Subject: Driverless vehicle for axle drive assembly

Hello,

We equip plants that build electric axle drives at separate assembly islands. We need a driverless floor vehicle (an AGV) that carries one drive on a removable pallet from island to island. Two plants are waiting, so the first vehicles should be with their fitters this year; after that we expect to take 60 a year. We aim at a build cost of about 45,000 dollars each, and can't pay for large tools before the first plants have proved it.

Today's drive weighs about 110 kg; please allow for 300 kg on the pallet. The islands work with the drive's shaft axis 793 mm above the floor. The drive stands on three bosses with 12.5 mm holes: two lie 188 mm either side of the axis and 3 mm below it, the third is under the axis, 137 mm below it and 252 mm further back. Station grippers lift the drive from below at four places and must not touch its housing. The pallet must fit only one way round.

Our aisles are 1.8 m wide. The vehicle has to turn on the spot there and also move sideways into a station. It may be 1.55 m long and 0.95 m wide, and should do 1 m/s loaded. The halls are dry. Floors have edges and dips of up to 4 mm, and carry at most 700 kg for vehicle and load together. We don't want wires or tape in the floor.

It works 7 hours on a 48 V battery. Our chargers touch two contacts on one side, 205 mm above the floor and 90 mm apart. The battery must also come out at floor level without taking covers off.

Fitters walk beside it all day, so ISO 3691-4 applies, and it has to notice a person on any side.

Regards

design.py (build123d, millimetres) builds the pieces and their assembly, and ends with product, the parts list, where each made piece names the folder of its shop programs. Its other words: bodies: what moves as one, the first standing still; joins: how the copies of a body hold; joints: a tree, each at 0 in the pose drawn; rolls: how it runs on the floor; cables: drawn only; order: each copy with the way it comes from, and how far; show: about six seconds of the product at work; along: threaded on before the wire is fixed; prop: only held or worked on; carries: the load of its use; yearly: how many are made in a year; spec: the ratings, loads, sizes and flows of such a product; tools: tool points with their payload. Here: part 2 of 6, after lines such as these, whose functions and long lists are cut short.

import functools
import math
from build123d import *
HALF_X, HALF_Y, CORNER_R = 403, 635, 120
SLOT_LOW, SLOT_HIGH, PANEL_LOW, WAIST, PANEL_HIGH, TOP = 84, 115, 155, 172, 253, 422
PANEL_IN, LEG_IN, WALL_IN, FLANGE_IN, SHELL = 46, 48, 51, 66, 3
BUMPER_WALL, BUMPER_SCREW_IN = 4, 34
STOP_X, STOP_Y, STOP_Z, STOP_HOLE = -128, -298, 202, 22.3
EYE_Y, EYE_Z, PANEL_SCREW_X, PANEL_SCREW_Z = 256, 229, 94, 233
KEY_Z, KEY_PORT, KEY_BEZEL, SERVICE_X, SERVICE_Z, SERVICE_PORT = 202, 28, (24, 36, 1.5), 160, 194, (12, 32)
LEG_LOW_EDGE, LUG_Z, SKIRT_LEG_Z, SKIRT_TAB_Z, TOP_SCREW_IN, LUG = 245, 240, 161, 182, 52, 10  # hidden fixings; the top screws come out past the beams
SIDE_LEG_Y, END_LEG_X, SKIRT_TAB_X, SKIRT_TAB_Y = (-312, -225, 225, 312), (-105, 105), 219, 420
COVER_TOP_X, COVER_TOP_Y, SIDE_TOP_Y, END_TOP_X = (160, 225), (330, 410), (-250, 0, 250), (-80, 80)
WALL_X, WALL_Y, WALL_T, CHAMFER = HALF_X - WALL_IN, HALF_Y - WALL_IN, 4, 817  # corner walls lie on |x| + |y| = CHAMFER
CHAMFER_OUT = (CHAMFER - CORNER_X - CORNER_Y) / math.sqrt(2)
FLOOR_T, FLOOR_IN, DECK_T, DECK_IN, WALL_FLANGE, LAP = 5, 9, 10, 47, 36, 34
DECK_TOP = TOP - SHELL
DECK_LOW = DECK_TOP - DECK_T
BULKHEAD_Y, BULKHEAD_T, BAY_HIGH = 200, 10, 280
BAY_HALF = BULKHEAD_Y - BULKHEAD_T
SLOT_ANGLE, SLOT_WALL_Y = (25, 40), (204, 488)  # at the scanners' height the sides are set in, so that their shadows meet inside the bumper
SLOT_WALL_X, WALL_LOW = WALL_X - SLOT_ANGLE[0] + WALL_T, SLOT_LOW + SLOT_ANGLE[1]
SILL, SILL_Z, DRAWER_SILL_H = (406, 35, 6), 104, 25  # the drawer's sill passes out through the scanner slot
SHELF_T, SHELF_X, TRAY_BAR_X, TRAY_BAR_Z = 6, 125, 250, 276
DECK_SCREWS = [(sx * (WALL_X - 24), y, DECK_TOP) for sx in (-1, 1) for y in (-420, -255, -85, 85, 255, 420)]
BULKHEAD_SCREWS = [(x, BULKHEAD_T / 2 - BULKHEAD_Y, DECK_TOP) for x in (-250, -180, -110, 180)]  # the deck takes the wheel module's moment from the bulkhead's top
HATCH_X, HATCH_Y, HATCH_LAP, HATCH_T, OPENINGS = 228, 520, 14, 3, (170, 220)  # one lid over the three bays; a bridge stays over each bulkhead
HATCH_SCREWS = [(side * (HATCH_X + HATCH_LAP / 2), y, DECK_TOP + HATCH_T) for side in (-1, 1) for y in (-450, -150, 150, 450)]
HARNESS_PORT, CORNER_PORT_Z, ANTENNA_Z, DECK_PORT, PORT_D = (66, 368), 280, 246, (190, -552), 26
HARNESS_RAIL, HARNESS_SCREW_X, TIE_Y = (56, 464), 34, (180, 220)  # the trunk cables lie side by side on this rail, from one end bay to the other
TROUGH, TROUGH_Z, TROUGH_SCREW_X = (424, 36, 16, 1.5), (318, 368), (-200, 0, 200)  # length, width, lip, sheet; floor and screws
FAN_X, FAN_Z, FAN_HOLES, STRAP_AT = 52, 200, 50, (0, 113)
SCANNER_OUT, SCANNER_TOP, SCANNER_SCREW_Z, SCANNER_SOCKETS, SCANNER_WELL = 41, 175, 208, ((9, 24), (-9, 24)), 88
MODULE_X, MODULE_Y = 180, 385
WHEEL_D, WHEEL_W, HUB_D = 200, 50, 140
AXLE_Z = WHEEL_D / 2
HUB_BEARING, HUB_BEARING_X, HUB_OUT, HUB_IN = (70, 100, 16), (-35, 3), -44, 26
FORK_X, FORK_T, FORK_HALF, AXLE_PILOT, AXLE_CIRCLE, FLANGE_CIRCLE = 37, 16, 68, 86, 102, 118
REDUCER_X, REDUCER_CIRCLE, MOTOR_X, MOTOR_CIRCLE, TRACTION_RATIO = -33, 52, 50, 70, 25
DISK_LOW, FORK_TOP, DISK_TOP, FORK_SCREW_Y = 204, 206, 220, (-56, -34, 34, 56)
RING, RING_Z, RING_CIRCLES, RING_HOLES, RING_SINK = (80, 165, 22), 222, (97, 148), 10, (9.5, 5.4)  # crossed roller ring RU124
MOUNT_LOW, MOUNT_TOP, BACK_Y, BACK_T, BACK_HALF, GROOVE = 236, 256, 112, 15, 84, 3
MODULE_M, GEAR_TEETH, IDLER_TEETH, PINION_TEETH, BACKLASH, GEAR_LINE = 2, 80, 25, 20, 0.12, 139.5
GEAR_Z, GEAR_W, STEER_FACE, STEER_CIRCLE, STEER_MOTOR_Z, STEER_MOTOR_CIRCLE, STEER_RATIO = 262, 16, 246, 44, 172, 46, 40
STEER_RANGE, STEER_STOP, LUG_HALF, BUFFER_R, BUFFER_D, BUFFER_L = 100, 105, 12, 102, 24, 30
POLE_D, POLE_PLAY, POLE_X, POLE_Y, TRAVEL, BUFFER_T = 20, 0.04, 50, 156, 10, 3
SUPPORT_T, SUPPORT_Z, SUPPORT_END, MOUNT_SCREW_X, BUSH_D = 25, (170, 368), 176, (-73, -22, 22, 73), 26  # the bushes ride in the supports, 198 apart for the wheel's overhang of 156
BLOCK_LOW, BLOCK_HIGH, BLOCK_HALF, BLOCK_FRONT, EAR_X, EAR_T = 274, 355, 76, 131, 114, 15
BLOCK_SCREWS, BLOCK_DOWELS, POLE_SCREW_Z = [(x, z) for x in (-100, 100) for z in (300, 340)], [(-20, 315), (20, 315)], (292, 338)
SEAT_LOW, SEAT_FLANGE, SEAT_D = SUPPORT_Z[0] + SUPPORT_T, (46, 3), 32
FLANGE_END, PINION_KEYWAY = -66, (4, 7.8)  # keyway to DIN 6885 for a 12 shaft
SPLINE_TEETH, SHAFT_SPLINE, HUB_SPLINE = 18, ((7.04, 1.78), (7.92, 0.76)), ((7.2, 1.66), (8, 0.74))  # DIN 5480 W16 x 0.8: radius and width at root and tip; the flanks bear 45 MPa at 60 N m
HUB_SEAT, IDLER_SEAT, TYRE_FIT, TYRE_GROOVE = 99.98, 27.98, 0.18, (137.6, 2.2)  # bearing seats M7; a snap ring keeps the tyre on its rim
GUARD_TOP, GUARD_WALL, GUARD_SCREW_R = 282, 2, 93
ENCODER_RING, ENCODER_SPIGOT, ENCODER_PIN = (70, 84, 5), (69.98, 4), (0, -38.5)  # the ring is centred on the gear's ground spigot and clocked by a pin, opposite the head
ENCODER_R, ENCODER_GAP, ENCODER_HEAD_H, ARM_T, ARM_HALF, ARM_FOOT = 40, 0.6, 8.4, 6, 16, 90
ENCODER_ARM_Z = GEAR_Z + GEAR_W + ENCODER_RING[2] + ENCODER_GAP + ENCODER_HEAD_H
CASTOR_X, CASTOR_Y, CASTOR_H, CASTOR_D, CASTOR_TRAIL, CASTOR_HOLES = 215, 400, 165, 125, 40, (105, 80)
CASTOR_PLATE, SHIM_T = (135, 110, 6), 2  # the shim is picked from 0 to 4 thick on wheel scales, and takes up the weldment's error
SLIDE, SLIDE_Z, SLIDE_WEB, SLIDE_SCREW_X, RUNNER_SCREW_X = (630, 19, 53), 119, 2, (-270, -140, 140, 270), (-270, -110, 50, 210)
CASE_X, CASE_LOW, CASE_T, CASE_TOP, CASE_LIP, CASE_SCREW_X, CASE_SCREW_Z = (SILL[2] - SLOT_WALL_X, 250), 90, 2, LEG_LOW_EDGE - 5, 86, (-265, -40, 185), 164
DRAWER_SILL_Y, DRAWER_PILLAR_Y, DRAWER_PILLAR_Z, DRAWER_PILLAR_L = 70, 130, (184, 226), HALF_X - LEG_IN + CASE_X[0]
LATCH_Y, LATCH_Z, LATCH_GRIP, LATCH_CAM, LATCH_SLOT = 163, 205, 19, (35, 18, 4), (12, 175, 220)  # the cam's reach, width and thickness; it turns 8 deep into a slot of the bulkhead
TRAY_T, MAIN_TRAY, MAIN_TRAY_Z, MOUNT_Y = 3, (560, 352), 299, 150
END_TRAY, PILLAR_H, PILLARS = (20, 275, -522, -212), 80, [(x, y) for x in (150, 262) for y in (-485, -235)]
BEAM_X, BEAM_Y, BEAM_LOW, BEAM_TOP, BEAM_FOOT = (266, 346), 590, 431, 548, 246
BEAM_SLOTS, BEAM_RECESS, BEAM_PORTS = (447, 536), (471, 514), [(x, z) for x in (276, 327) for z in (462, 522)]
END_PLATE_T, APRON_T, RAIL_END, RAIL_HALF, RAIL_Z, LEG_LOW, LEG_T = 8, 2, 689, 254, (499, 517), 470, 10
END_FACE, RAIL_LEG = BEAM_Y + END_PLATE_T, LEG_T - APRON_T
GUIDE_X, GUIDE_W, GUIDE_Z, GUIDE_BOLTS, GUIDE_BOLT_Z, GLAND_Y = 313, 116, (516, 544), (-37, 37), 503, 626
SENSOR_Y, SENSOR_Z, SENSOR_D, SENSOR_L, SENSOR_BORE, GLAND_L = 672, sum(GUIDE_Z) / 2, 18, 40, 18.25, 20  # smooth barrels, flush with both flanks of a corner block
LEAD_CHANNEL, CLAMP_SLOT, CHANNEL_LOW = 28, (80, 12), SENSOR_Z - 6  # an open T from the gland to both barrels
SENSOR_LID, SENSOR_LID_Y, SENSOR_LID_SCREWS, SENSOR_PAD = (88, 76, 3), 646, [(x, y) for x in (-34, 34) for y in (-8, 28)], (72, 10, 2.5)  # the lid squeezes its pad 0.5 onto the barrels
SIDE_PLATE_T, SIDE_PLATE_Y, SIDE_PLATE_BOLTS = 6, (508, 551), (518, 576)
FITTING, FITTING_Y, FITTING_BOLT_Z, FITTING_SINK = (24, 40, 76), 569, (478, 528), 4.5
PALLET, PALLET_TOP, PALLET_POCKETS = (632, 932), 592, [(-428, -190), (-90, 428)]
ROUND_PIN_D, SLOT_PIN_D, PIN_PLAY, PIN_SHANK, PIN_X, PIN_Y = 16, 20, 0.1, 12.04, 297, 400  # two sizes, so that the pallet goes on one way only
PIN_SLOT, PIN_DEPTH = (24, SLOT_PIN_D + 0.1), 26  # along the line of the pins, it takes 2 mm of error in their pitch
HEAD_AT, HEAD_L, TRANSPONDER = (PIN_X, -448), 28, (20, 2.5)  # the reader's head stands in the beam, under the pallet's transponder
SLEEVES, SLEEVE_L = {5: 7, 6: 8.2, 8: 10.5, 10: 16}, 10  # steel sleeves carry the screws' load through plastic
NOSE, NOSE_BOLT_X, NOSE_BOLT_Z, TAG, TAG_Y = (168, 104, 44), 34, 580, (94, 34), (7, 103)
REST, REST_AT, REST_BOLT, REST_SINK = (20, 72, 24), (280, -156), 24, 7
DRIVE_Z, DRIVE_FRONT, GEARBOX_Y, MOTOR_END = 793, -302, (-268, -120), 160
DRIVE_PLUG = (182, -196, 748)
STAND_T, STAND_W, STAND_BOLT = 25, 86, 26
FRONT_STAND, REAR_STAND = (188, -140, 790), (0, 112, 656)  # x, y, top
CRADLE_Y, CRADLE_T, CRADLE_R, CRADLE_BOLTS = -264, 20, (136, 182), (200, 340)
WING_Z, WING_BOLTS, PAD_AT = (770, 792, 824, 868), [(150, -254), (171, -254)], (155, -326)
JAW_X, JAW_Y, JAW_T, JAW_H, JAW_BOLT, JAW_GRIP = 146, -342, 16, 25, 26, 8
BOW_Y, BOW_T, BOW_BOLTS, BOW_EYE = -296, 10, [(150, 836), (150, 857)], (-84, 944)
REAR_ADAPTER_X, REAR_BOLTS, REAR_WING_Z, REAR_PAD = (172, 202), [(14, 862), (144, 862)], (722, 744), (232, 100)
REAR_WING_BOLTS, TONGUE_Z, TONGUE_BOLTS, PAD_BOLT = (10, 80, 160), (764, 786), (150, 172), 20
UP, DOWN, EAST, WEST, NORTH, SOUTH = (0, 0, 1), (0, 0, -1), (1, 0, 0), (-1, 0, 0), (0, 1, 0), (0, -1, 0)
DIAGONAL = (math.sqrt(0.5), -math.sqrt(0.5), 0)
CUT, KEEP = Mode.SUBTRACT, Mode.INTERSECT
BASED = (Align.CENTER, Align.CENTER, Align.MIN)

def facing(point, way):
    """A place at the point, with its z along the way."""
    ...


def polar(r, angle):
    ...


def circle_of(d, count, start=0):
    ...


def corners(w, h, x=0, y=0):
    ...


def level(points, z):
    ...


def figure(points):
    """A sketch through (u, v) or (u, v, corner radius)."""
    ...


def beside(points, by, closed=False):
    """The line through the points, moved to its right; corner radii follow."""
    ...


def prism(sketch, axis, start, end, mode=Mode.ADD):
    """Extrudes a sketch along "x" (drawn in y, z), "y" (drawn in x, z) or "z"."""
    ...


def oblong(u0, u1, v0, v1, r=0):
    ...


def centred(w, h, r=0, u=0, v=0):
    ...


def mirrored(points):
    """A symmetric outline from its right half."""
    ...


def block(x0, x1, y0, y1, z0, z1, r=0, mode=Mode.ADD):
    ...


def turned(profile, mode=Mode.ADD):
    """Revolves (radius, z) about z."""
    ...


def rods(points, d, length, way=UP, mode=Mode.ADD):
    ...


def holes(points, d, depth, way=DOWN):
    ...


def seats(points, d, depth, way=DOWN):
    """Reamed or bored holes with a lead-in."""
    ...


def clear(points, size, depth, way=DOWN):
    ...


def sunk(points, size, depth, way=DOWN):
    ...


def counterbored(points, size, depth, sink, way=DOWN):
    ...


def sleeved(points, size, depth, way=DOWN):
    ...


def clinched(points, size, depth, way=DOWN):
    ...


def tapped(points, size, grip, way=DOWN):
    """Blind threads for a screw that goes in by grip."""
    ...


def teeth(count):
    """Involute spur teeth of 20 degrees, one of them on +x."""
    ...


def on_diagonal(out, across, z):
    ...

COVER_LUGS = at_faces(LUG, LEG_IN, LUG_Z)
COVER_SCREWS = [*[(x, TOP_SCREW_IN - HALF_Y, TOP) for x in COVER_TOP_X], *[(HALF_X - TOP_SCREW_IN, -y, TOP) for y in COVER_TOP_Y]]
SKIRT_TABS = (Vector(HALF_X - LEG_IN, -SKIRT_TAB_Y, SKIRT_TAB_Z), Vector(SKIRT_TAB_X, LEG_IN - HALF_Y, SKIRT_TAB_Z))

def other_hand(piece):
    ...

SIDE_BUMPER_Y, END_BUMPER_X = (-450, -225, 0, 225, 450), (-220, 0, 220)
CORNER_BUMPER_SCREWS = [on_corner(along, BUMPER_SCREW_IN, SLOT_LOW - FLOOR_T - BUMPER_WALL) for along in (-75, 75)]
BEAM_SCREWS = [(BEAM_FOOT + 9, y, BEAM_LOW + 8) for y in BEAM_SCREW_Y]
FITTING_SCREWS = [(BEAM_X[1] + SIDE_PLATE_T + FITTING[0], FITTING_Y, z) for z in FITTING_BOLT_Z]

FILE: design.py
def make_corner_block():
    """The black guide block at each corner, about its own middle. The sensors slide into plain bores, and their leads are laid in from above."""
    half, (length, width), top = GUIDE_W / 2, CLAMP_SLOT, GUIDE_Z[1]
    channel = mirrored([(length / 2, -SENSOR_Y - width / 2, 5.5), (length / 2, width / 2 - SENSOR_Y, 5.5), (LEAD_CHANNEL / 2, width / 2 - SENSOR_Y, 2), (LEAD_CHANNEL / 2, 12 - GLAND_Y, 8)])
    with BuildPart() as guide:
        prism([(-half, -END_FACE), (-half, -RAIL_END, 6), (half, -RAIL_END, 6), (half, -END_FACE)], "z", *GUIDE_Z)
        fillet([e for e in guide.edges().group_by(Axis.Z)[-1] if e.center().Y < -END_FACE - 1], 3)
        block(-half, half, -END_FACE - LEG_T, -END_FACE, LEG_LOW, GUIDE_Z[0])
        sleeved([(x, -END_FACE, GUIDE_BOLT_Z) for x in GUIDE_BOLTS], 8, LEG_T, SOUTH)
        prism(centred(SENSOR_LID[0] + 0.6, SENSOR_LID[1] + 0.6, 6.3, 0, -SENSOR_LID_Y), "z", top - SENSOR_LID[2], top, CUT)
        prism(channel, "z", CHANNEL_LOW, top, CUT)
        tapped([(x, y - SENSOR_LID_Y, top - SENSOR_LID[2]) for x, y in SENSOR_LID_SCREWS], 4, 13)
        holes([(0, -GLAND_Y, GUIDE_Z[0])], 16, CHANNEL_LOW - GUIDE_Z[0], UP)  # M16 x 1.5
        for side, way in ((-1, EAST), (1, WEST)):
            seats([(side * half, -SENSOR_Y, SENSOR_Z)], SENSOR_BORE, SENSOR_L, way)
            with Locations(facing((side * (half - SENSOR_L), -SENSOR_Y, SENSOR_Z), way)):  # the barrel stops on the drill's cone
                Cone(SENSOR_BORE / 2, 0, SENSOR_BORE / 2 / math.tan(math.radians(59)), align=BASED, mode=CUT)
    return guide.part


def make_sensor_lid():
    with BuildPart() as lid:
        prism(centred(*SENSOR_LID[:2], 6), "z", 0, SENSOR_LID[2])
        sunk(level(SENSOR_LID_SCREWS, SENSOR_LID[2]), 4, SENSOR_LID[2])
    return lid.part


def make_sensor_pad():
    with BuildPart() as pad:
        prism(centred(*SENSOR_PAD[:2], 3), "z", 0, SENSOR_PAD[2])
    return pad.part


def side_plate(fitting):
    """In the beam's length and height."""
    low, high = SIDE_PLATE_Y
    with BuildPart() as plate:
        prism([(low, BEAM_LOW + 1, 2), (BEAM_Y - 1, BEAM_LOW + 1), (BEAM_Y - 1, BEAM_TOP), (high, BEAM_TOP, 2), (high, BEAM_RECESS[0], 12), (low, BEAM_RECESS[0], 2)], "z", 0, SIDE_PLATE_T)
        clear([(y, BEAM_SLOTS[0], SIDE_PLATE_T) for y in SIDE_PLATE_BOLTS], 6, SIDE_PLATE_T)
        holes([(y, BEAM_SLOTS[0], SIDE_PLATE_T) for y in (SIDE_PLATE_BOLTS[0] + 19, SIDE_PLATE_BOLTS[1] - 13)], 7, SIDE_PLATE_T)
        if fitting:
            holes([(y, z, SIDE_PLATE_T) for _, y, z in FITTING_SCREWS], 5, SIDE_PLATE_T)
    return plate.part


def make_side_plate():
    return side_plate(False)


def make_fitting_plate():
    return side_plate(True)


def make_corner_fitting():
    depth, width, height = FITTING
    spread = FITTING_BOLT_Z[1] - FITTING_BOLT_Z[0]
    with BuildPart() as fitting:
        prism(centred(width, height, 5), "z", 0, depth)
        fillet(fitting.edges().group_by(Axis.Z)[-1], 3)
        counterbored([(0, side * spread / 2, depth) for side in (-1, 1)], 5, depth, FITTING_SINK)
    return fitting.part


def pin_profile(d):
    return [(0, -8), (5.5, -8), (PIN_SHANK / 2, -7), (PIN_SHANK / 2, 0), ((d - PIN_PLAY) / 2, 0), ((d - PIN_PLAY) / 2, 14), (d / 2 - 3.5, 22), (0, 22)]


def locating_pin(d):
    with BuildPart() as pin:
        turned(pin_profile(d))
    return pin.part


def make_round_pin():
    return locating_pin(ROUND_PIN_D)


def make_slot_pin():
    return locating_pin(SLOT_PIN_D)


STAND_SCREWS = [*[(side * FRONT_STAND[0], FRONT_STAND[1] + y, BEAM_TOP + 16) for side in (-1, 1) for y in (-STAND_BOLT, STAND_BOLT)],
                *[(REAR_STAND[0], REAR_STAND[1] + y, BEAM_TOP + 16) for y in (-STAND_BOLT, STAND_BOLT)]]
NOSE_SCREWS = [(x, -PALLET[1] / 2, NOSE_BOLT_Z) for x in (-NOSE_BOLT_X, NOSE_BOLT_X)]
TAG_HOLES = [side * (TAG[0] / 2 - 7) for side in (-1, 1)]
TAG_SCREWS = [(PALLET[0] / 2, y + along, PALLET_TOP - TAG[1] / 2 - 1) for y in TAG_Y for along in TAG_HOLES]
REST_SCREWS = [(REST_AT[0], REST_AT[1] + side * REST_BOLT) for side in (-1, 1)]


def make_pallet():
    with BuildPart() as pallet:
        prism(centred(*PALLET, 4), "z", BEAM_TOP, PALLET_TOP)
        for side in (-1, 1):
            for near, far in PALLET_POCKETS:
                block(*sorted((side * 22, side * (BEAM_X[0] + 4))), near, far, BEAM_TOP, PALLET_TOP - 13, 20, CUT)
        holes([(PIN_X, PIN_Y, BEAM_TOP)], ROUND_PIN_D, PIN_DEPTH, UP)
        with BuildSketch(Plane.XY.offset(BEAM_TOP)):
            with Locations((-PIN_X, -PIN_Y)):
                SlotOverall(*PIN_SLOT, rotation=math.degrees(math.atan2(PIN_Y, PIN_X)))
        extrude(amount=PIN_DEPTH, mode=CUT)
        holes([(*HEAD_AT, BEAM_TOP)], TRANSPONDER[0] + 1, TRANSPONDER[1] + 0.5, UP)
        counterbored([(x, y, BEAM_TOP) for x, y, _ in STAND_SCREWS], 10, PALLET_TOP - BEAM_TOP, 16, UP)
        tapped(NOSE_SCREWS, 8, 15, NORTH)
        tapped(TAG_SCREWS, 3, 7, WEST)
        tapped(level(REST_SCREWS, PALLET_TOP), 6, 13)
    return pallet.part


def make_pallet_buffer():
    width, reach, height = NOSE
    with BuildPart() as nose:
        prism(mirrored([(width / 2, 0), (width / 2, 26 - reach, 10), (width / 5, -reach, 90)]), "z", 0, height)
        fillet([e for e in nose.edges().group_by(Axis.Z)[-1] if e.center().Y < -1], 3)
        block(-18, 18, 16 - reach, -20, 0, 12, 8, CUT)
        sleeved([(x, 0, height / 2) for x, _, _ in NOSE_SCREWS], 8, SLEEVE_L, SOUTH)
        holes([(x, -SLEEVE_L, height / 2) for x, _, _ in NOSE_SCREWS], 17, reach, SOUTH)
    return nose.part


def make_pallet_rest():
    with BuildPart() as rest:
        prism(centred(*REST[:2], 2), "z", 0, REST[2])
        counterbored([(0, side * REST_BOLT, REST[2]) for side in (-1, 1)], 6, REST[2], REST_SINK)
    return rest.part


def make_tag_plate():
    with BuildPart() as tag:
        prism(centred(*TAG, 2), "z", 0, 1)
        clear([(along, 0, 1) for along in TAG_HOLES], 3, 1)
    return tag.part


# ---------------------------------------------------------------- Fixture and the carried drive
def stand(top, window):
    """An upright support in its width and height, with a hole for a pin in its top."""
    height, half = top - PALLET_TOP, STAND_W / 2
    with BuildPart() as post:
        if window:
            prism(mirrored([(half, 0), (half, 86, 4), (24, 86, 8), (17, height, 3)]), "x", -STAND_T / 2, STAND_T / 2)
            prism(centred(50, 24, 8, 0, 60), "x", -STAND_T / 2, STAND_T / 2, CUT)
        else:
            prism(mirrored([(half, 0), (half, 42, 4), (17, height, 3)]), "x", -STAND_T / 2, STAND_T / 2)
        tapped([(0, y, 0) for y in (-STAND_BOLT, STAND_BOLT)], 10, 17, UP)
        seats([(0, 0, height)], 12, 16)
        turned([(0, height - 19.5), (5.9, height - 16), (0, height - 16)], CUT)
    return post.part


def make_front_support():
    return stand(FRONT_STAND[2], True)


def make_rear_support():
    return stand(REAR_STAND[2], False)


CRADLE_SCREWS = [(x, CRADLE_Y, DRIVE_Z + z) for x, z in (polar(sum(CRADLE_R) / 2, a) for a in CRADLE_BOLTS)]
WING_SCREWS = [(side * x, y, WING_Z[3] - 10) for side in (-1, 1) for x, y in WING_BOLTS]
REAR_BOSSES = [([(side * REAR_ADAPTER_X[0], y, z) for y, z in REAR_BOLTS], way) for side, way in ((1, WEST), (-1, EAST))]


def make_adapter_cradle():
    inner, outer = CRADLE_R
    with BuildPart() as cradle:
        with BuildSketch(Plane.XZ.offset(-CRADLE_Y)):
            add(figure(mirrored([(70, DRIVE_Z - 158, 40), (outer, DRIVE_Z - 120, 30), (outer, WING_Z[0])])))
            with Locations((0, DRIVE_Z)):
                Circle(inner, mode=CUT)
        extrude(amount=-CRADLE_T)
        clear(CRADLE_SCREWS, 10, CRADLE_T, NORTH)
        tapped([(x, y, WING_Z[0]) for x, y, _ in WING_SCREWS], 8, 12)
    return cradle.part


@functools.cache
def make_adapter_wing_right():
    low, high, step, top = WING_Z
    with BuildPart() as wing:
        prism([(138, -232, 4), (138, -314, 8), (92, -322, 4), (92, -352, 4), (192, -352, 4), (238, -318, 12), (246, -280, 8), (290, -280, 4), (290, -240, 4), (230, -232, 12)], "z", low, high)
        block(138, 222, -312, -232, high, step, 4)
        block(138, 196, BOW_Y + BOW_T, -232, step, top, 4)
        prism(centred(34, 14, 6.5, 265, -260), "z", low, high, CUT)
        counterbored([(x, y, top) for x, y in WING_BOLTS], 8, top - low, 10)
        tapped([(x, BOW_Y + BOW_T, z) for x, z in BOW_BOLTS], 6, 10, NORTH)
        tapped([(PAD_AT[0] + x, PAD_AT[1], low) for x in (-PAD_BOLT, PAD_BOLT)], 6, 10, UP)
        tapped([(JAW_X + x, JAW_Y, high) for x in (-JAW_BOLT, JAW_BOLT)], 4, 8)
    return wing.part


def make_adapter_wing_left():
    return other_hand(make_adapter_wing_right())


def make_wing_jaw():
    """The wedge on the tip of each front wing."""
    with BuildPart() as jaw:
        prism([(-38, 0), (-12, 0), (-8, 8, 6), (10, 8, 6), (14, 0), (44, 0), (44, JAW_H, 2), (-42, 14, 2), (-46, 8, 2)], "y", -JAW_T / 2, JAW_T / 2)
        counterbored([(x, 0, JAW_H) for x in (-JAW_BOLT, JAW_BOLT)], 4, JAW_H, JAW_H - JAW_GRIP)
    return jaw.part


def make_adapter_bow():
    x, z = BOW_EYE
    with BuildPart() as bow:
        prism([(166, WING_Z[2] + 1, 4), (162, 900, 90), (100, 1018, 70), (-30, 1022, 90), (x - 22, z + 6, 14), (x - 4, z - 22, 14), (x + 18, z - 4), (-16, 984, 60), (76, 980, 40), (118, 900, 60), (128, WING_Z[2] + 1, 4)], "y", BOW_Y, BOW_Y + BOW_T)
        clear([(x, BOW_Y, z) for x, z in BOW_BOLTS], 6, BOW_T, NORTH)
        clear([(x, BOW_Y, z)], 8, BOW_T, NORTH)
    return bow.part


def make_gripper_pad():
    with BuildPart() as pad:
        prism(centred(62, 28, 12), "z", 0, 12)
        sleeved([(x, 0, 12) for x in (-PAD_BOLT, PAD_BOLT)], 6, 12)
        holes([(x, 0, 12) for x in (-PAD_BOLT, PAD_BOLT)], 13, 12 - SLEEVE_L)
        holes([(0, 0, 12)], 16, 12)
    return pad.part


def make_rear_adapter():
    with BuildPart() as plate:
        prism([(-4, REAR_WING_Z[1]), (186, REAR_WING_Z[1]), (186, 820, 6), (168, 878, 6), (126, 878, 4), (126, 852, 9), (32, 852, 9), (32, 878, 4), (-4, 878, 4)], "x", *REAR_ADAPTER_X)
        for y in (42, 112):
            prism(centred(34, 70, 10, y, 798), "x", *REAR_ADAPTER_X, CUT)
        clear([(REAR_ADAPTER_X[0], y, z) for y, z in REAR_BOLTS], 10, REAR_ADAPTER_X[1] - REAR_ADAPTER_X[0], EAST)
        clear([(REAR_ADAPTER_X[0], y, sum(TONGUE_Z) / 2) for y in TONGUE_BOLTS], 6, REAR_ADAPTER_X[1] - REAR_ADAPTER_X[0], EAST)
        tapped([(sum(REAR_ADAPTER_X) / 2, y, REAR_WING_Z[1]) for y in REAR_WING_BOLTS], 8, 13, UP)
    return plate.part


@functools.cache
def make_rear_wing():
    with BuildPart() as wing:
        prism([(128, -40, 4), (176, -40, 4), (208, -4, 4), (254, 60, 10), (254, 140, 10), (210, 186, 4), (REAR_ADAPTER_X[0] - 2, 186, 4), (REAR_ADAPTER_X[0] - 2, 30, 12), (128, 0, 4)], "z", *REAR_WING_Z)
        counterbored([(sum(REAR_ADAPTER_X) / 2, y, REAR_WING_Z[0]) for y in REAR_WING_BOLTS], 8, REAR_WING_Z[1] - REAR_WING_Z[0], 10, UP)
        tapped([(REAR_PAD[0], REAR_PAD[1] + y, REAR_WING_Z[0]) for y in (-PAD_BOLT, PAD_BOLT)], 6, 10, UP)
    return wing.part


def make_rear_wing_left():
    """With its adapter it carries the fourth pad, so that the pads surround the drive's centre of gravity"""
    return other_hand(make_rear_wing())


def make_rear_tongue():
    with BuildPart() as tongue:
        block(REAR_ADAPTER_X[1], 300, TONGUE_BOLTS[0] - 10, TONGUE_BOLTS[1] + 10, *TONGUE_Z, 4)
        prism(centred(34, 14, 6.5, 274, sum(TONGUE_BOLTS) / 2), "z", *TONGUE_Z, CUT)
        tapped([(REAR_ADAPTER_X[1], y, sum(TONGUE_Z) / 2) for y in TONGUE_BOLTS], 6, 10, EAST)
    return tongue.part


@functools.cache
def make_axle_drive():
    """The carried drive's gearbox and motor housings"""
    front, back = GEARBOX_Y
    upper, upper_r, lower_r, motor_r = (-14, 922), 104, 126, 132
    with BuildPart() as drive:
        with BuildSketch(Plane.XZ.offset(-front)):
            with Locations((0, DRIVE_Z)):
                Circle(lower_r)
            with Locations(upper):
                Circle(upper_r)
            add(figure([(-lower_r + 1, DRIVE_Z + 4), (lower_r - 1, DRIVE_Z + 4), (upper[0] + upper_r - 3, upper[1] + 14), (upper[0] - upper_r + 1, upper[1] + 6)]))
        extrude(amount=front - back)
        for y in (-206, -190, -140):
            rods([(0, y, DRIVE_Z)], 2 * lower_r + 14, 9, NORTH)
            rods([(upper[0], y, upper[1])], 2 * upper_r + 16, 9, NORTH)
        rods([(0, back, DRIVE_Z + 10)], 2 * motor_r, MOTOR_END - back, NORTH)
        for y in range(-92, MOTOR_END, 56):
            rods([(0, y, DRIVE_Z + 10)], 2 * motor_r + 14, 8, NORTH)
        rods([(0, MOTOR_END, DRIVE_Z)], 110, 46, NORTH)
        for (x, z), reach, count in (((0, DRIVE_Z), lower_r - 3, 10), (upper, upper_r - 3, 9)):
            for k in range(count):
                u, v = polar(reach, 10 + k * 360 / count)
                s, t = polar(2.5, 100 + k * 360 / count)
                prism([(x - s, z - t), (x + u - s, z + v - t), (x + u + s, z + v + t), (x + s, z + t)], "y", front - 12 - count % 2, front)
        for (x, z), d, proud in ((upper, 2 * upper_r - 14, 8), (upper, 116, 6), ((0, DRIVE_Z), 2 * lower_r - 14, 7)):
            prism(Pos(x, z) * Face(Wire.make_circle(d / 2), [Wire.make_circle(d / 2 - 5)]), "y", front - proud, front)
        rods([(upper[0], front, upper[1])], 30, 22, SOUTH)
        rods([(upper[0] + x, front, upper[1] + z) for x, z in circle_of(2 * upper_r - 26, 9, 30)[:5]], 13, 11, SOUTH)
        rods([(BOW_EYE[0], front, BOW_EYE[1])], 26, front - BOW_Y - BOW_T, SOUTH)
        rods([(0, front, DRIVE_Z)], 100, front - DRIVE_FRONT - 8, SOUTH)
        rods([(0, DRIVE_FRONT, DRIVE_Z)], 90, 8, NORTH)
        rods([(x, front, DRIVE_Z + z) for x, z in circle_of(112, 3, 50)], 20, 20, SOUTH)
        rods([(x, front, DRIVE_Z + z) for x, z in circle_of(116, 3, 50)], 11, 25, SOUTH)
        rods([(66, front, 762)], 62, 18, SOUTH)
        holes([(66, front - 18, 762)], 44, 4, NORTH)
        prism(Pos(0, DRIVE_Z) * Face(Wire.make_circle(39), [Wire.make_circle(36)]), "y", DRIVE_FRONT, DRIVE_FRONT + 2, CUT)
        prism([(x, DRIVE_Z + z) for k in range(12) for x, z in [polar(10 + 6 * (k % 2), 30 * k)]], "y", DRIVE_FRONT, DRIVE_FRONT + 14, CUT)
        rods([(x, front + 62, z) for x, z in [*((u, DRIVE_Z + v) for u, v in circle_of(2 * lower_r + 8, 12, 15)[6:]), *((upper[0] + u, upper[1] + v) for u, v in circle_of(2 * upper_r + 10, 10)[:6])]], 20, 44, NORTH)
        block(0, 84, -226, -150, 990, 1036, 12)
        for x, y, z in CRADLE_SCREWS:
            block(*sorted((x * 0.7, x * 1.1)), CRADLE_Y + CRADLE_T, CRADLE_Y + CRADLE_T + 30, z - 16, z + 16)
        for side in (-1, 1):
            block(*sorted((side * 100, side * (FRONT_STAND[0] + 18))), FRONT_STAND[1] - 20, FRONT_STAND[1] + 22, FRONT_STAND[2], FRONT_STAND[2] + 26, 8)
        rods([REAR_STAND], 44, 30)
        rods([DRIVE_PLUG], 34, 70, WEST)
        for bosses, way in REAR_BOSSES:
            rods(bosses, 32, 70, way)
            holes(bosses, 10, 24, way)
        holes([(side * FRONT_STAND[0], *FRONT_STAND[1:]) for side in (-1, 1)] + [REAR_STAND], 12.5, 20, UP)
        holes([(x, y + CRADLE_T, z) for x, y, z in CRADLE_SCREWS], 10, 24, NORTH)
        holes([(BOW_EYE[0], BOW_Y + BOW_T, BOW_EYE[1])], 8, 20, NORTH)
        with BuildPart(Plane((84, 6, 1026), x_dir=NORTH, z_dir=(math.sin(math.radians(50)), 0, math.cos(math.radians(50))))):
            with Locations((0, 0, -8)):
                Box(186, 264, 84)
            with Locations((0, 0, 36)):
                Box(200, 280, 7)
            with Locations((0, 0, 43)):
                Box(170, 250, 10)
            with Locations(*[(x, y, 0) for x in (-93, -31, 31, 93) for y in (-132, 132)], *[(x, y, 0) for x in (-93, 93) for y in (-66, 0, 66)]):
                Cylinder(6, 88)
                Cylinder(4, 48, align=BASED)
            with Locations((0, 0, -34)):
                Box(192, 270, 5)
            with Locations((0, -44, -68)):
                Box(150, 130, 60)
    return drive.part


def make_park_lock():
    """The black actuator and the coolant stubs on top of the carried drive"""
    with BuildPart() as unit:
        block(8, 112, -244, -150, 1042, 1100, 16)
        block(3, 117, -249, -145, 1068, 1075, 20)
        block(14, 76, -220, -156, 1036, 1042, 8)
        block(54, 98, -218, -184, 1100, 1126, 5)
        block(50, 102, -224, -180, 1126, 1133, 3)
        rods(level([(10, -240), (110, -240), (60, -245), (110, -156)], 1052), 12, 36)
        block(88, 112, -186, -156, 1022, 1044, 4)
        rods(stubs := [(100, -176, 1066), (100, -170, 1033)], 20, 78, EAST)
        rods([(x + 68, y, z) for x, y, z in stubs], 23, 5, EAST)
        holes([(x + 78, y, z) for x, y, z in stubs], 13, 30, WEST)
        for x in (32, 46, 74, 88):
            block(x - 1.5, x + 1.5, -247, -243, 1056, 1092)
        for y in (-222, -206, -192):
            block(111, 115, y - 1.5, y + 1.5, 1056, 1092)
    return unit.part


def make_drive_connector():
    """The black connector under the inverter"""
    with BuildPart() as connector:
        block(118, 160, -58, -6, 868, 915, 6)
        for y in (-44, -22):
            block(118, 163, y - 2, y + 2, 866, 915)
        add(make_axle_drive(), mode=CUT)
    return connector.part


def make_drive_plug():
    """The black plug on the gearbox's flank"""
    with BuildPart() as plug:
        turned([(0, 0), (13, 0), (13, 22, 3), (8, 22), (8, 32, 1), (0, 32)])
        prism(hexagon(8), "z", 26, 32, CUT)
    return plug.part


# ---------------------------------------------------------------- Frame
# Walls are drawn at +x and at -y; their twins are the same pieces turned by 180 degrees.
def bent(line, thickness):
    """The section of a bent sheet whose outer face follows the line, with the metal on its right."""
    return [*line, *reversed(beside(line, thickness))]


def twice(points):
    """The points, and the same turned by 180 degrees about z."""
    return [*[tuple(p) for p in points], *[(-x, -y, z) for x, y, z in points]]


def handed(points):
    return [*[tuple(p) for p in points], *[(-x, y, z) for x, y, z in points]]


def on_corner_wall(side, across, z, out=0):
    x, y, z = on_diagonal(CHAMFER_OUT + out, across, z)
    return side * x, y, z


def corner_way(side, out=1):
    return out * side * DIAGONAL[0], out * DIAGONAL[1], 0


BUMPER_LOW = SLOT_LOW - FLOOR_T - BUMPER_WALL

BUMPER_SCREWS = twice([*[(HALF_X - BUMPER_SCREW_IN, y, BUMPER_LOW) for y in SIDE_BUMPER_Y], *[(x, BUMPER_SCREW_IN - HALF_Y, BUMPER_LOW) for x in END_BUMPER_X], *handed(CORNER_BUMPER_SCREWS)])
SLIDE_SCREWS = [(x, -BAY_HALF, SLIDE_Z) for x in SLIDE_SCREW_X]
SILL_SCREWS = [(SLOT_WALL_X, side * (BULKHEAD_Y - BULKHEAD_T / 2), SILL_Z) for side in (-1, 1)]
DRAWER_SILL_SCREWS = [(CASE_X[0], side * DRAWER_SILL_Y, SILL_Z) for side in (-1, 1)]
DRAWER_PILLARS = [(CASE_X[0], side * DRAWER_PILLAR_Y, z) for side in (-1, 1) for z in DRAWER_PILLAR_Z]
HARNESS_SCREWS = [(side * HARNESS_SCREW_X, BULKHEAD_T / 2 - BULKHEAD_Y, HARNESS_PORT[1]) for side in (-1, 1)]
TROUGH_SCREWS = [(x, TROUGH_Z[1]) for x in TROUGH_SCREW_X]
DECK_PORTS = twice(handed([(*DECK_PORT, DECK_LOW)]))
TOP_SCREWS = twice([*handed(COVER_SCREWS), *[(HALF_X - TOP_SCREW_IN, y, TOP) for y in SIDE_TOP_Y], *[(x, TOP_SCREW_IN - HALF_Y, TOP) for x in END_TOP_X]])
SIDE_SKIN_SCREWS = [*[(side * spot.Y, spot.Z) for spot in (SKIRT_TABS[0], COVER_LUGS[0]) for side in (-1, 1)], *[(y, SKIRT_LEG_Z) for y in SIDE_LEG_Y]]
END_SKIN_SCREWS = [*[(side * spot.X, spot.Z) for spot in (SKIRT_TABS[1], COVER_LUGS[1]) for side in (-1, 1)], *[(x, SKIRT_LEG_Z) for x in END_LEG_X]]
FAN_SCREWS, SERVICE_SCREWS = corners(FAN_HOLES, FAN_HOLES, FAN_X, FAN_Z), [(SERVICE_X + x, SERVICE_Z) for x in (-15, 15)]
BRACKET_SCREW, SCANNER_SCREW = 18, (34, 18)
CASTOR_BOLTS = corners(*CASTOR_HOLES, CASTOR_X, -CASTOR_Y)
EYE_BOSS, PANEL_BOSS = (24, 32, 12, 12), (16, 22, 10, 8)  # spigot, collar, thread, collar length


def make_floor_plate():
    low, bay, side = SLOT_LOW - FLOOR_T, CHAMFER - 17, SLOT_WALL_X - 9
    opening = mirrored([(side, -BULKHEAD_Y - 4, 12), (side, side - bay, 20), (bay - WALL_Y + 11, 11 - WALL_Y, 20)])
    with BuildSketch() as well:
        with Locations(on_corner_wall(1, 0, 0, SCANNER_OUT)):
            Circle(SCANNER_WELL / 2)
        add(figure([on_corner_wall(1, across, 0, out)[:2] for across, out in ((-50, 1), (50, 1), (50, 100), (-50, 100))]), mode=KEEP)
        mirror(about=Plane.YZ)
        mirror(about=Plane.XZ)
    with BuildPart() as floor:
        prism(centred(2 * (HALF_X - FLOOR_IN) - 1, 2 * (HALF_Y - FLOOR_IN) - 1, CORNER_R - FLOOR_IN - 0.5), "z", low, SLOT_LOW)
        for end in (1, -1):
            prism([(x, end * y, r) for x, y, r in opening], "z", low, SLOT_LOW, CUT)
        prism(centred(300, 180, 20), "z", low, SLOT_LOW, CUT)
        prism(well.sketch, "z", low, SLOT_LOW, CUT)
        holes([(x, y, SLOT_LOW) for x, y, *_ in [*BUMPER_SCREWS, STRAP_AT]], 5, FLOOR_T)
        holes(PLUG_BRACKET_SCREWS, 6, FLOOR_T)
    return floor.part


def make_slot_wall():
    """Angle 40 x 25 x 4 with its corner on the y axis. It stands on the tip of its long leg, and the side wall on its short one."""
    (wide, high), half = SLOT_ANGLE, (SLOT_WALL_Y[1] - SLOT_WALL_Y[0]) / 2
    with BuildPart() as angle:
        prism([(0, 0), (wide, 0), (wide, WALL_T), (WALL_T, WALL_T), (WALL_T, high), (0, high)], "y", -half, half)
    return angle.part


def make_side_wall():
    half = CHAMFER - WALL_X
    with BuildPart() as wall:
        prism(bent([(WALL_X - WALL_FLANGE, DECK_LOW), (WALL_X, DECK_LOW, 2 * WALL_T), (WALL_X, WALL_LOW)], WALL_T), "y", -half, half)
        prism(mirrored([(BAY_HALF, SLOT_LOW), (BAY_HALF, BAY_HIGH, 8)]), "x", WALL_X - WALL_T, WALL_X, CUT)
        for y in (-320, 320):
            prism(centred(170, 80, 15, y, 335), "x", WALL_X - WALL_T, WALL_X, CUT)
        holes([(WALL_X, STOP_Y, STOP_Z)], 40, WALL_T, WEST)
        holes([(WALL_X, y, EYE_Z) for y in (-EYE_Y, EYE_Y)], EYE_BOSS[0] + 0.4, WALL_T, WEST)
        holes([(WALL_X, y, z) for y, z in SIDE_SKIN_SCREWS], 4, WALL_T, WEST)
        clinched([(x, y, DECK_LOW) for x, y, _ in DECK_SCREWS if x > 0], 6, WALL_T)
    return wall.part


def make_end_wall():
    inner = WALL_X - WALL_T
    half = [(inner, inner - CHAMFER + LAP), (inner, inner - CHAMFER, 2 * WALL_T), (CHAMFER - WALL_Y, -WALL_Y, 2 * WALL_T)]
    face = lambda points: [(x, -WALL_Y, z) for x, z in points]
    with BuildPart() as wall:
        prism(bent(mirrored(half), WALL_T), "z", SLOT_LOW, DECK_LOW)
        for side in (-1, 1):
            block(*sorted((side * (CHAMFER - WALL_Y - 25), side * WALL_X)), -WALL_Y, 0, DECK_LOW - 10, DECK_LOW, mode=CUT)
            prism([on_corner_wall(side, across, 0, out)[:2] for across, out in ((48, 10), (48, -50), (130, -50), (130, 10))], "z", SLOT_LOW, WALL_LOW, CUT)
            holes([on_corner_wall(side, 0, CORNER_PORT_Z)], PORT_D, WALL_T, corner_way(side, -1))
            clinched([on_corner_wall(side, across, SCANNER_SCREW_Z) for across in (-BRACKET_SCREW, BRACKET_SCREW)], 6, WALL_T, corner_way(side, -1))
        for x in (-100, 100):
            prism(centred(160, 100, 15, x, 325), "y", -WALL_Y, WALL_T - WALL_Y, CUT)
        prism(centred(SERVICE_PORT[0] + 2, SERVICE_PORT[1] + 2, 2, SERVICE_X, SERVICE_Z), "y", -WALL_Y, WALL_T - WALL_Y, CUT)
        for points, d in (([(STOP_X, STOP_Z)], 40), ([(0, KEY_Z)], STOP_HOLE), ([(FAN_X, FAN_Z)], 54), (FAN_SCREWS + END_SKIN_SCREWS + TROUGH_SCREWS, 4), (SERVICE_SCREWS, 3),
                          ([(x, PANEL_SCREW_Z) for x in (-PANEL_SCREW_X, PANEL_SCREW_X)], PANEL_BOSS[0] + 0.4)):
            holes(face(points), d, WALL_T, NORTH)
    return wall.part


def make_bulkhead():
    inner, foot, front, back = WALL_X - WALL_T, SLOT_WALL_X - SILL[2], -BULKHEAD_Y, BULKHEAD_T - BULKHEAD_Y
    notch, (port, sill) = WALL_X - WALL_FLANGE - 2, HARNESS_PORT
    catch = HALF_X - PANEL_IN - LATCH_GRIP
    keepers = [oblong(side * catch, side * (catch - LATCH_SLOT[0]), *LATCH_SLOT[1:], 3) for side in (-1, 1)]
    with BuildPart() as plate:
        prism(mirrored([(foot, SLOT_LOW), (foot, WALL_LOW, 2), (inner, WALL_LOW), (inner, DECK_LOW - 10), (notch, DECK_LOW - 10, 3), (notch, DECK_LOW), (port, DECK_LOW, 3), (port, sill, 6)]), "y", front, back)
        for window in (oblong(-20, 95, 160, 320, 20), oblong(130, 310, 310, 380, 20), oblong(130, 300, 200, 255, 20), *keepers):
            prism(window, "y", front, back, CUT)
        holes([(x - MODULE_X, front, z) for x, z in BLOCK_SCREWS], 10, BULKHEAD_T, NORTH)
        holes([(x - MODULE_X, front, z) for x, z in BLOCK_DOWELS], 8.3, BULKHEAD_T, NORTH)  # any module hangs on its dowels here while its screws go in
        holes(SLIDE_SCREWS, 5, BULKHEAD_T, SOUTH)
        tapped([(x, y, DECK_LOW) for x, y, _ in BULKHEAD_SCREWS], 5, 10)
        tapped(HARNESS_SCREWS, 4, 7)
        for side, way in ((-1, EAST), (1, WEST)):
            tapped([(side * foot, *SILL_SCREWS[0][1:])], 5, 10, way)
    return plate.part


def make_castor_shelf():
    inner, reach = WALL_X - WALL_T, CHAMFER - WALL_T * math.sqrt(2) - 0.6
    lap_end, near, far = inner - CHAMFER + LAP + 1, -BULKHEAD_Y, WALL_T - WALL_Y
    with BuildPart() as shelf:
        prism(bent([(inner, CASTOR_H), (SHELF_X, CASTOR_H, SHELF_T + 8), (SHELF_X, CASTOR_H + 45)], SHELF_T), "y", far, near)
        prism([(inner, lap_end), (inner - 5, lap_end), (inner - 5, inner - 5 - reach), (reach + far, far), (inner, far)], "z", CASTOR_H, CASTOR_H + SHELF_T, CUT)
        clear(level(CASTOR_BOLTS, CASTOR_H), 10, SHELF_T, UP)
        holes(level(PILLARS, CASTOR_H), 6, SHELF_T, UP)
    return shelf.part


def make_castor_shim():
    with BuildPart() as shim:
        prism(centred(*CASTOR_PLATE[:2], 10), "z", 0, SHIM_T)
        clear(level(corners(*CASTOR_HOLES), 0), 10, SHIM_T, UP)
    return shim.part


def make_tray_bar():
    with BuildPart() as bar:
        Box(30, 2 * (BULKHEAD_Y - BULKHEAD_T), 8, align=BASED)
        holes([(0, y, 0) for y in (-MOUNT_Y, MOUNT_Y)], 6, 8, UP)
    return bar.part


def boss_profile(spigot, collar, thread, length):
    """The spigot passes the wall and stands out to the panel's back."""
    proud = WALL_T + WALL_IN - LEG_IN
    return [(thread / 2, -length), (collar / 2 - 0.5, -length), (collar / 2, 0.5 - length), (collar / 2, 0), (spigot / 2, 0), (spigot / 2, proud - 0.5), (spigot / 2 - 0.5, proud), (thread / 2, proud)]


def make_eye_boss():
    with BuildPart() as boss:
        turned(boss_profile(*EYE_BOSS))
    return boss.part


def make_panel_boss():
    with BuildPart() as boss:
        turned(boss_profile(*PANEL_BOSS))
    return boss.part


def make_deck():
    with BuildPart() as deck:
        prism(centred(2 * (HALF_X - DECK_IN), 2 * (HALF_Y - DECK_IN), CORNER_R - DECK_IN), "z", DECK_LOW, DECK_TOP)
        for near, far in ((-HATCH_Y, -OPENINGS[1]), (-OPENINGS[0], OPENINGS[0]), (OPENINGS[1], HATCH_Y)):
            block(-HATCH_X, HATCH_X, near, far, DECK_LOW, DECK_TOP, 20, CUT)
        sunk(DECK_SCREWS, 6, DECK_T)
        sunk(twice(BULKHEAD_SCREWS), 5, DECK_T)
        holes([(x, y, DECK_TOP) for x, y, _ in TOP_SCREWS + HATCH_SCREWS], 4, DECK_T)
        holes([(x, y, DECK_TOP) for x, y, _ in twice(BEAM_SCREWS)], 6, DECK_T)
        holes(DECK_PORTS, PORT_D, DECK_T, UP)
    return deck.part


def make_deck_hatch():
    with BuildPart() as hatch:
        prism(centred(2 * (HATCH_X + HATCH_LAP), 2 * (HATCH_Y + HATCH_LAP), 20), "z", DECK_TOP, DECK_TOP + HATCH_T)
        clear(HATCH_SCREWS, 4, HATCH_T)
    return hatch.part


def make_bay_sill():
    """Flat bar that closes the scanner slot across the battery bay, on the contact side."""
    with BuildPart() as sill:
        prism(centred(*SILL[:2]), "z", -SILL[2], 0)
        sunk([(y, 0, 0) for _, y, _ in SILL_SCREWS], 5, SILL[2])
    return sill.part


def make_drawer_sill():
    """It rides on the drawer, and stops it against both bulkheads."""
    with BuildPart() as sill:
        prism(centred(SILL[0], DRAWER_SILL_H), "z", -SILL[2], 0)
        sunk([(y, z - (SLOT_LOW + SLOT_HIGH) / 2, 0) for _, y, z in DRAWER_SILL_SCREWS], 5, SILL[2])
    return sill.part


def make_harness_rail():
    """It lies in both bulkheads' notches."""
    (width, length), low = HARNESS_RAIL, HARNESS_PORT[1]
    with BuildPart() as rail:
        prism(centred(width, length, 6), "z", low, low + TRAY_T)
        for end in (-1, 1):
            prism(centred(2 * HARNESS_SCREW_X + 14, 18, 4, 0, end * HARNESS_SCREWS[0][1]), "z", low, low + TRAY_T)
        clear(twice(HARNESS_SCREWS), 4, TRAY_T, UP)
    return rail.part


def make_cable_trough():
    """It carries the leads of the left corner along the end wall, clear of the wheel module."""
    (length, width, lip, sheet), (low, screws) = TROUGH, TROUGH_Z
    with BuildPart() as trough:
        prism(bent([(width - WALL_Y + WALL_T, low + lip), (width - WALL_Y + WALL_T, low, 2 * sheet), (WALL_T - WALL_Y, low, 2 * sheet), (WALL_T - WALL_Y, screws + 8)], sheet), "x", -length / 2, length / 2)
        clear([(x, WALL_T - WALL_Y, z) for x, z in TROUGH_SCREWS], 4, sheet, NORTH)
    return trough.part


def make_scanner_bracket():
    """Angle 50 x 50 x 6; y points out from the corner wall."""
    with BuildPart() as bracket:
        prism([(0, 0), (50, 0), (50, 6), (6, 6), (6, 50), (0, 50)], "x", -30, 30)
        clear([(x, 0, SCANNER_SCREW_Z - SCANNER_TOP) for x in (-BRACKET_SCREW, BRACKET_SCREW)], 6, 6, NORTH)
        clear([(x, SCANNER_SCREW[0], 0) for x in (-SCANNER_SCREW[1], SCANNER_SCREW[1])], 5, 6, UP)
    return bracket.part


# ---------------------------------------------------------------- Wheel module
# Turned pieces of the wheel have their z along the axle, measured from the middle of the tyre.
IDLER_AT = polar(MODULE_M * (GEAR_TEETH + IDLER_TEETH) / 2, GEAR_LINE)
PINION_AT = polar(MODULE_M * (GEAR_TEETH + 2 * IDLER_TEETH + PINION_TEETH) / 2, GEAR_LINE)
BUFFER_ANGLE = 180 - STEER_STOP - math.degrees(math.asin((LUG_HALF + BUFFER_D / 2) / BUFFER_R))
BUFFERS = [polar(BUFFER_R, side * BUFFER_ANGLE) for side in (-1, 1)]
GUARD_SCREWS = [polar(GUARD_SCREW_R, angle) for angle in (45, -45, -135)]
GEAR_BOLTS, RING_BOLTS = (circle_of(d, RING_HOLES, 180 / RING_HOLES) for d in RING_CIRCLES)
RING_TOP, GEAR_TOP, GEAR_SINK, PINION_W, FORK_SINK = RING_Z + RING[2], GEAR_Z + GEAR_W, 6, GEAR_W + 2, 9
AXLE_BOLTS, FLANGE_BOLTS = circle_of(AXLE_CIRCLE, 6), circle_of(FLANGE_CIRCLE, 6)
FORK_SCREWS = [(FORK_X + FORK_T / 2, y, DISK_TOP - FORK_SINK) for y in FORK_SCREW_Y]
MOUNT_SCREWS = [(x, BACK_Y + BACK_T, (MOUNT_LOW + MOUNT_TOP) / 2) for x in MOUNT_SCREW_X]
SUPPORT_SCREWS = [(x, BACK_Y, z + SUPPORT_T / 2) for z in SUPPORT_Z for x in MOUNT_SCREW_X]
ARM_SCREWS, HEAD_SCREWS = [(x, ARM_FOOT + 9) for x in (-8, 8)], [(x, ENCODER_R, ENCODER_ARM_Z + ARM_T) for x in (-9, 9)]
SPIGOT_R, SPIGOT_TOP = ENCODER_SPIGOT[0] / 2, GEAR_TOP + ENCODER_SPIGOT[1]
JOURNAL, HUB_BORE, HUB_SHOULDER = HUB_BEARING[0] / 2, HUB_SEAT / 2, HUB_BEARING_X[1] + HUB_BEARING[2]
AXLE_END, CLIP_X, RIM = REDUCER_X - 8, HUB_BEARING_X[0] - 2.65, (HUB_D + TYRE_FIT) / 2
SEAL_LAND, TYRE_CLIP_X = 37.5, -WHEEL_W / 2 - TYRE_GROOVE[1]

AXLE_PROFILE = [(20, AXLE_END), (JOURNAL - 1, AXLE_END), (JOURNAL, AXLE_END + 1), (JOURNAL, CLIP_X), (JOURNAL - 1.5, CLIP_X), (JOURNAL - 1.5, HUB_BEARING_X[0]), (JOURNAL, HUB_BEARING_X[0]),
                (JOURNAL, HUB_SHOULDER), (37, HUB_SHOULDER), (SEAL_LAND, HUB_SHOULDER + 1), (SEAL_LAND, FORK_X - 9), (57.5, FORK_X - 9), (58, FORK_X - 8.5), (58, FORK_X), (AXLE_PILOT / 2 - 0.05, FORK_X),
                (AXLE_PILOT / 2 - 0.05, FORK_X + 3.5), (AXLE_PILOT / 2 - 0.55, FORK_X + 4), (31, FORK_X + 4), (30.5, FORK_X + 3.5), (30.5, REDUCER_X), (20.5, REDUCER_X), (20, REDUCER_X - 0.5)]
HUB_PROFILE = [(HUB_BORE + 1, HUB_OUT), (66, HUB_OUT), (67, HUB_OUT + 1), (67, TYRE_CLIP_X - 12), (RIM, TYRE_CLIP_X - 6), (RIM, TYRE_CLIP_X), (TYRE_GROOVE[0] / 2, TYRE_CLIP_X),
               (TYRE_GROOVE[0] / 2, -WHEEL_W / 2), (RIM, -WHEEL_W / 2), (RIM, WHEEL_W / 2), (RIM + 1.5, WHEEL_W / 2), (RIM + 1.5, HUB_IN), (48, HUB_IN),
               (47.5, HUB_IN - 0.5), (47.5, HUB_SHOULDER), (HUB_BORE, HUB_SHOULDER), (HUB_BORE, HUB_OUT + 1)]
SPACER_PROFILE = oblong(46, HUB_BORE - 0.1, HUB_BEARING_X[0] + HUB_BEARING[2], HUB_BEARING_X[1])
FLANGE_PROFILE = [(HUB_SPLINE[0][0] + 0.5, FLANGE_END), (15.5, FLANGE_END), (16, FLANGE_END + 0.5), (16, HUB_OUT - 10), (66, HUB_OUT - 10), (67, HUB_OUT - 9), (67, HUB_OUT), (HUB_BORE - 0.03, HUB_OUT), (HUB_BORE - 0.03, HUB_BEARING_X[0] - 0.8),
                  (HUB_BORE - 0.53, HUB_BEARING_X[0] - 0.3), (46, HUB_BEARING_X[0] - 0.3), (46, HUB_OUT - 4), (HUB_SPLINE[0][0] + 0.5, HUB_OUT - 4), (HUB_SPLINE[0][0], HUB_OUT - 4.5), (HUB_SPLINE[0][0], FLANGE_END + 0.5)]
GEAR_PROFILE = [(32, RING_TOP - 3), (RING[0] / 2 - 0.52, RING_TOP - 3), (RING[0] / 2 - 0.02, RING_TOP - 2.5), (RING[0] / 2 - 0.02, RING_TOP), (56, RING_TOP), (56, GEAR_Z),
                (MODULE_M * (GEAR_TEETH + 2) / 2, GEAR_Z), (MODULE_M * (GEAR_TEETH + 2) / 2, GEAR_TOP), (SPIGOT_R, GEAR_TOP), (SPIGOT_R, SPIGOT_TOP - 0.5), (SPIGOT_R - 0.5, SPIGOT_TOP), (33, SPIGOT_TOP), (32, SPIGOT_TOP - 1)]
IDLER_PROFILE = [(14.5, 0), (MODULE_M * (IDLER_TEETH + 2) / 2, 0), (MODULE_M * (IDLER_TEETH + 2) / 2, PINION_W), (14.5, PINION_W), (IDLER_SEAT / 2, PINION_W - 0.5), (IDLER_SEAT / 2, PINION_W - 8), (12, PINION_W - 8),
                 (12, 8), (IDLER_SEAT / 2, 8), (IDLER_SEAT / 2, 0.5)]
PINION_PROFILE = [(6.5, 0), (MODULE_M * (PINION_TEETH + 2) / 2, 0), (MODULE_M * (PINION_TEETH + 2) / 2, PINION_W), (6.5, PINION_W), (6, PINION_W - 0.5), (6, 0.5)]
IDLER_PIN_PROFILE = [(0, MOUNT_LOW - MOUNT_TOP), (5.5, MOUNT_LOW - MOUNT_TOP), (6.015, MOUNT_LOW - MOUNT_TOP + 1), (6.015, 0), (8, 0), (8, 5), (6, 5), (6, 4.2 + PINION_W), (5.5, 4.7 + PINION_W), (0, 4.7 + PINION_W)]
SEAT_HIGH, SEAT_BORE = BLOCK_LOW - BUFFER_T - TRAVEL - SEAT_LOW, POLE_D + 0.5
SEAT_PROFILE = [(SEAT_BORE / 2, 0), (SEAT_FLANGE[0] / 2, 0), (SEAT_FLANGE[0] / 2, SEAT_FLANGE[1]), (SEAT_D / 2, SEAT_FLANGE[1]), (SEAT_D / 2, SEAT_HIGH - 1), (SEAT_D / 2 - 1, SEAT_HIGH), (SEAT_BORE / 2, SEAT_HIGH)]
POLE_LOW, POLE_L = SUPPORT_Z[0] - TRAVEL, SUPPORT_Z[1] + SUPPORT_T - SUPPORT_Z[0] + 2 * TRAVEL


def keyway(width, reach, start, end):
    block(0, reach, -width / 2, width / 2, start, end, mode=CUT)


def spline(root, tip):
    """The outline of the traction reducer's splined shaft, or of the room for it, with one tooth on +y; straight flanks"""
    return [polar(r, 90 + k * 360 / SPLINE_TEETH + side * math.degrees(width / 2 / r)) for k in range(SPLINE_TEETH) for side, (r, width) in ((-1, root), (-1, tip), (1, tip), (1, root))]


def make_axle():
    with BuildPart() as axle:
        turned(AXLE_PROFILE)
        clear(level(circle_of(REDUCER_CIRCLE, 4, 45), AXLE_END), 5, 8, UP)
        holes(level(AXLE_BOLTS, FORK_X), 6, 9)
    return axle.part


def make_hub():
    with BuildPart() as hub:
        turned(HUB_PROFILE)
        tapped(level(FLANGE_BOLTS, HUB_OUT), 6, 10, UP)
    return hub.part


def make_bearing_spacer():
    with BuildPart() as spacer:
        turned(SPACER_PROFILE)
    return spacer.part


def make_drive_flange():
    with BuildPart() as flange:
        turned(FLANGE_PROFILE)
        clear(level(FLANGE_BOLTS, HUB_OUT), 6, 10)
        prism(spline(*HUB_SPLINE), "z", FLANGE_END, HUB_OUT, CUT)
        holes([(0, 16, -60)], 5, 10, SOUTH)
    return flange.part


def make_fork():
    with BuildPart() as fork:
        prism(mirrored([(FORK_HALF, AXLE_Z - 62, 60), (FORK_HALF, FORK_TOP, 2), (15, FORK_TOP, 2), (15, 168, 10)]), "x", FORK_X, FORK_X + FORK_T)
        seats([(FORK_X, 0, AXLE_Z)], AXLE_PILOT, FORK_T, EAST)
        clear([(FORK_X, y, AXLE_Z + z) for y, z in AXLE_BOLTS], 6, FORK_T, EAST)
        tapped([(x, y, FORK_TOP) for x, y, _ in FORK_SCREWS], 8, 15)
    return fork.part


def make_steering_disk():
    reach = FORK_X + FORK_T + 4
    half = [(reach, FORK_HALF, 6), (-62, FORK_HALF, 44), (-62, LUG_HALF, 9), (-BUFFER_R - 6, LUG_HALF, 3)]
    with BuildPart() as disk:
        prism([*half, *[(x, -y, r) for x, y, r in reversed(half)]], "z", DISK_LOW, DISK_TOP)
        turned([(0, DISK_TOP), (56, DISK_TOP), (56, RING_Z), (RING[0] / 2 - 0.02, RING_Z), (RING[0] / 2 - 0.02, RING_Z + 3), (0, RING_Z + 3)])
        block(FORK_X, reach, -FORK_HALF, FORK_HALF, DISK_LOW, FORK_TOP, mode=CUT)
        holes([(0, 0, RING_Z + 3)], 56, 30)
        block(0, reach - 7, -10, 10, DISK_LOW, RING_Z + 3, 9, CUT)
        holes(level(GEAR_BOLTS, RING_Z), 5, RING_Z - DISK_LOW)
        counterbored([(x, y, RING_Z) for x, y, _ in FORK_SCREWS], 8, RING_Z - DISK_LOW, RING_Z - FORK_SCREWS[0][2])
    return disk.part


def make_disk_gear():
    with BuildPart() as gear:
        turned([p for p in GEAR_PROFILE if p[0] < 60 and p[1] < GEAR_TOP - 2] + [(56, GEAR_TOP), *GEAR_PROFILE[-5:]])
        extrude(Pos(0, 0, GEAR_Z) * (teeth(GEAR_TEETH) - Face(Wire.make_circle(50))), amount=GEAR_W, dir=UP)
        counterbored(level(GEAR_BOLTS, GEAR_TOP), 5, GEAR_TOP - RING_TOP, GEAR_SINK)
        holes([(*ENCODER_PIN, GEAR_TOP)], 3, 6)
    return gear.part


def small_gear(count, profile):
    with BuildPart() as gear:
        extrude(teeth(count), amount=PINION_W, dir=UP)
        turned([(0, 0), profile[0], *reversed(profile[3:]), (0, PINION_W)], CUT)
        if count == PINION_TEETH:
            keyway(*PINION_KEYWAY, 0, PINION_W)
    return gear.part


def make_idler():
    return small_gear(IDLER_TEETH, IDLER_PROFILE)


def make_pinion():
    return small_gear(PINION_TEETH, PINION_PROFILE)


def make_idler_pin():
    with BuildPart() as pin:
        turned(IDLER_PIN_PROFILE)
        tapped([(0, 0, IDLER_PIN_PROFILE[-1][1])], 5, 9)
        tapped([(0, 0, IDLER_PIN_PROFILE[0][1])], 5, 9, UP)
    return pin.part
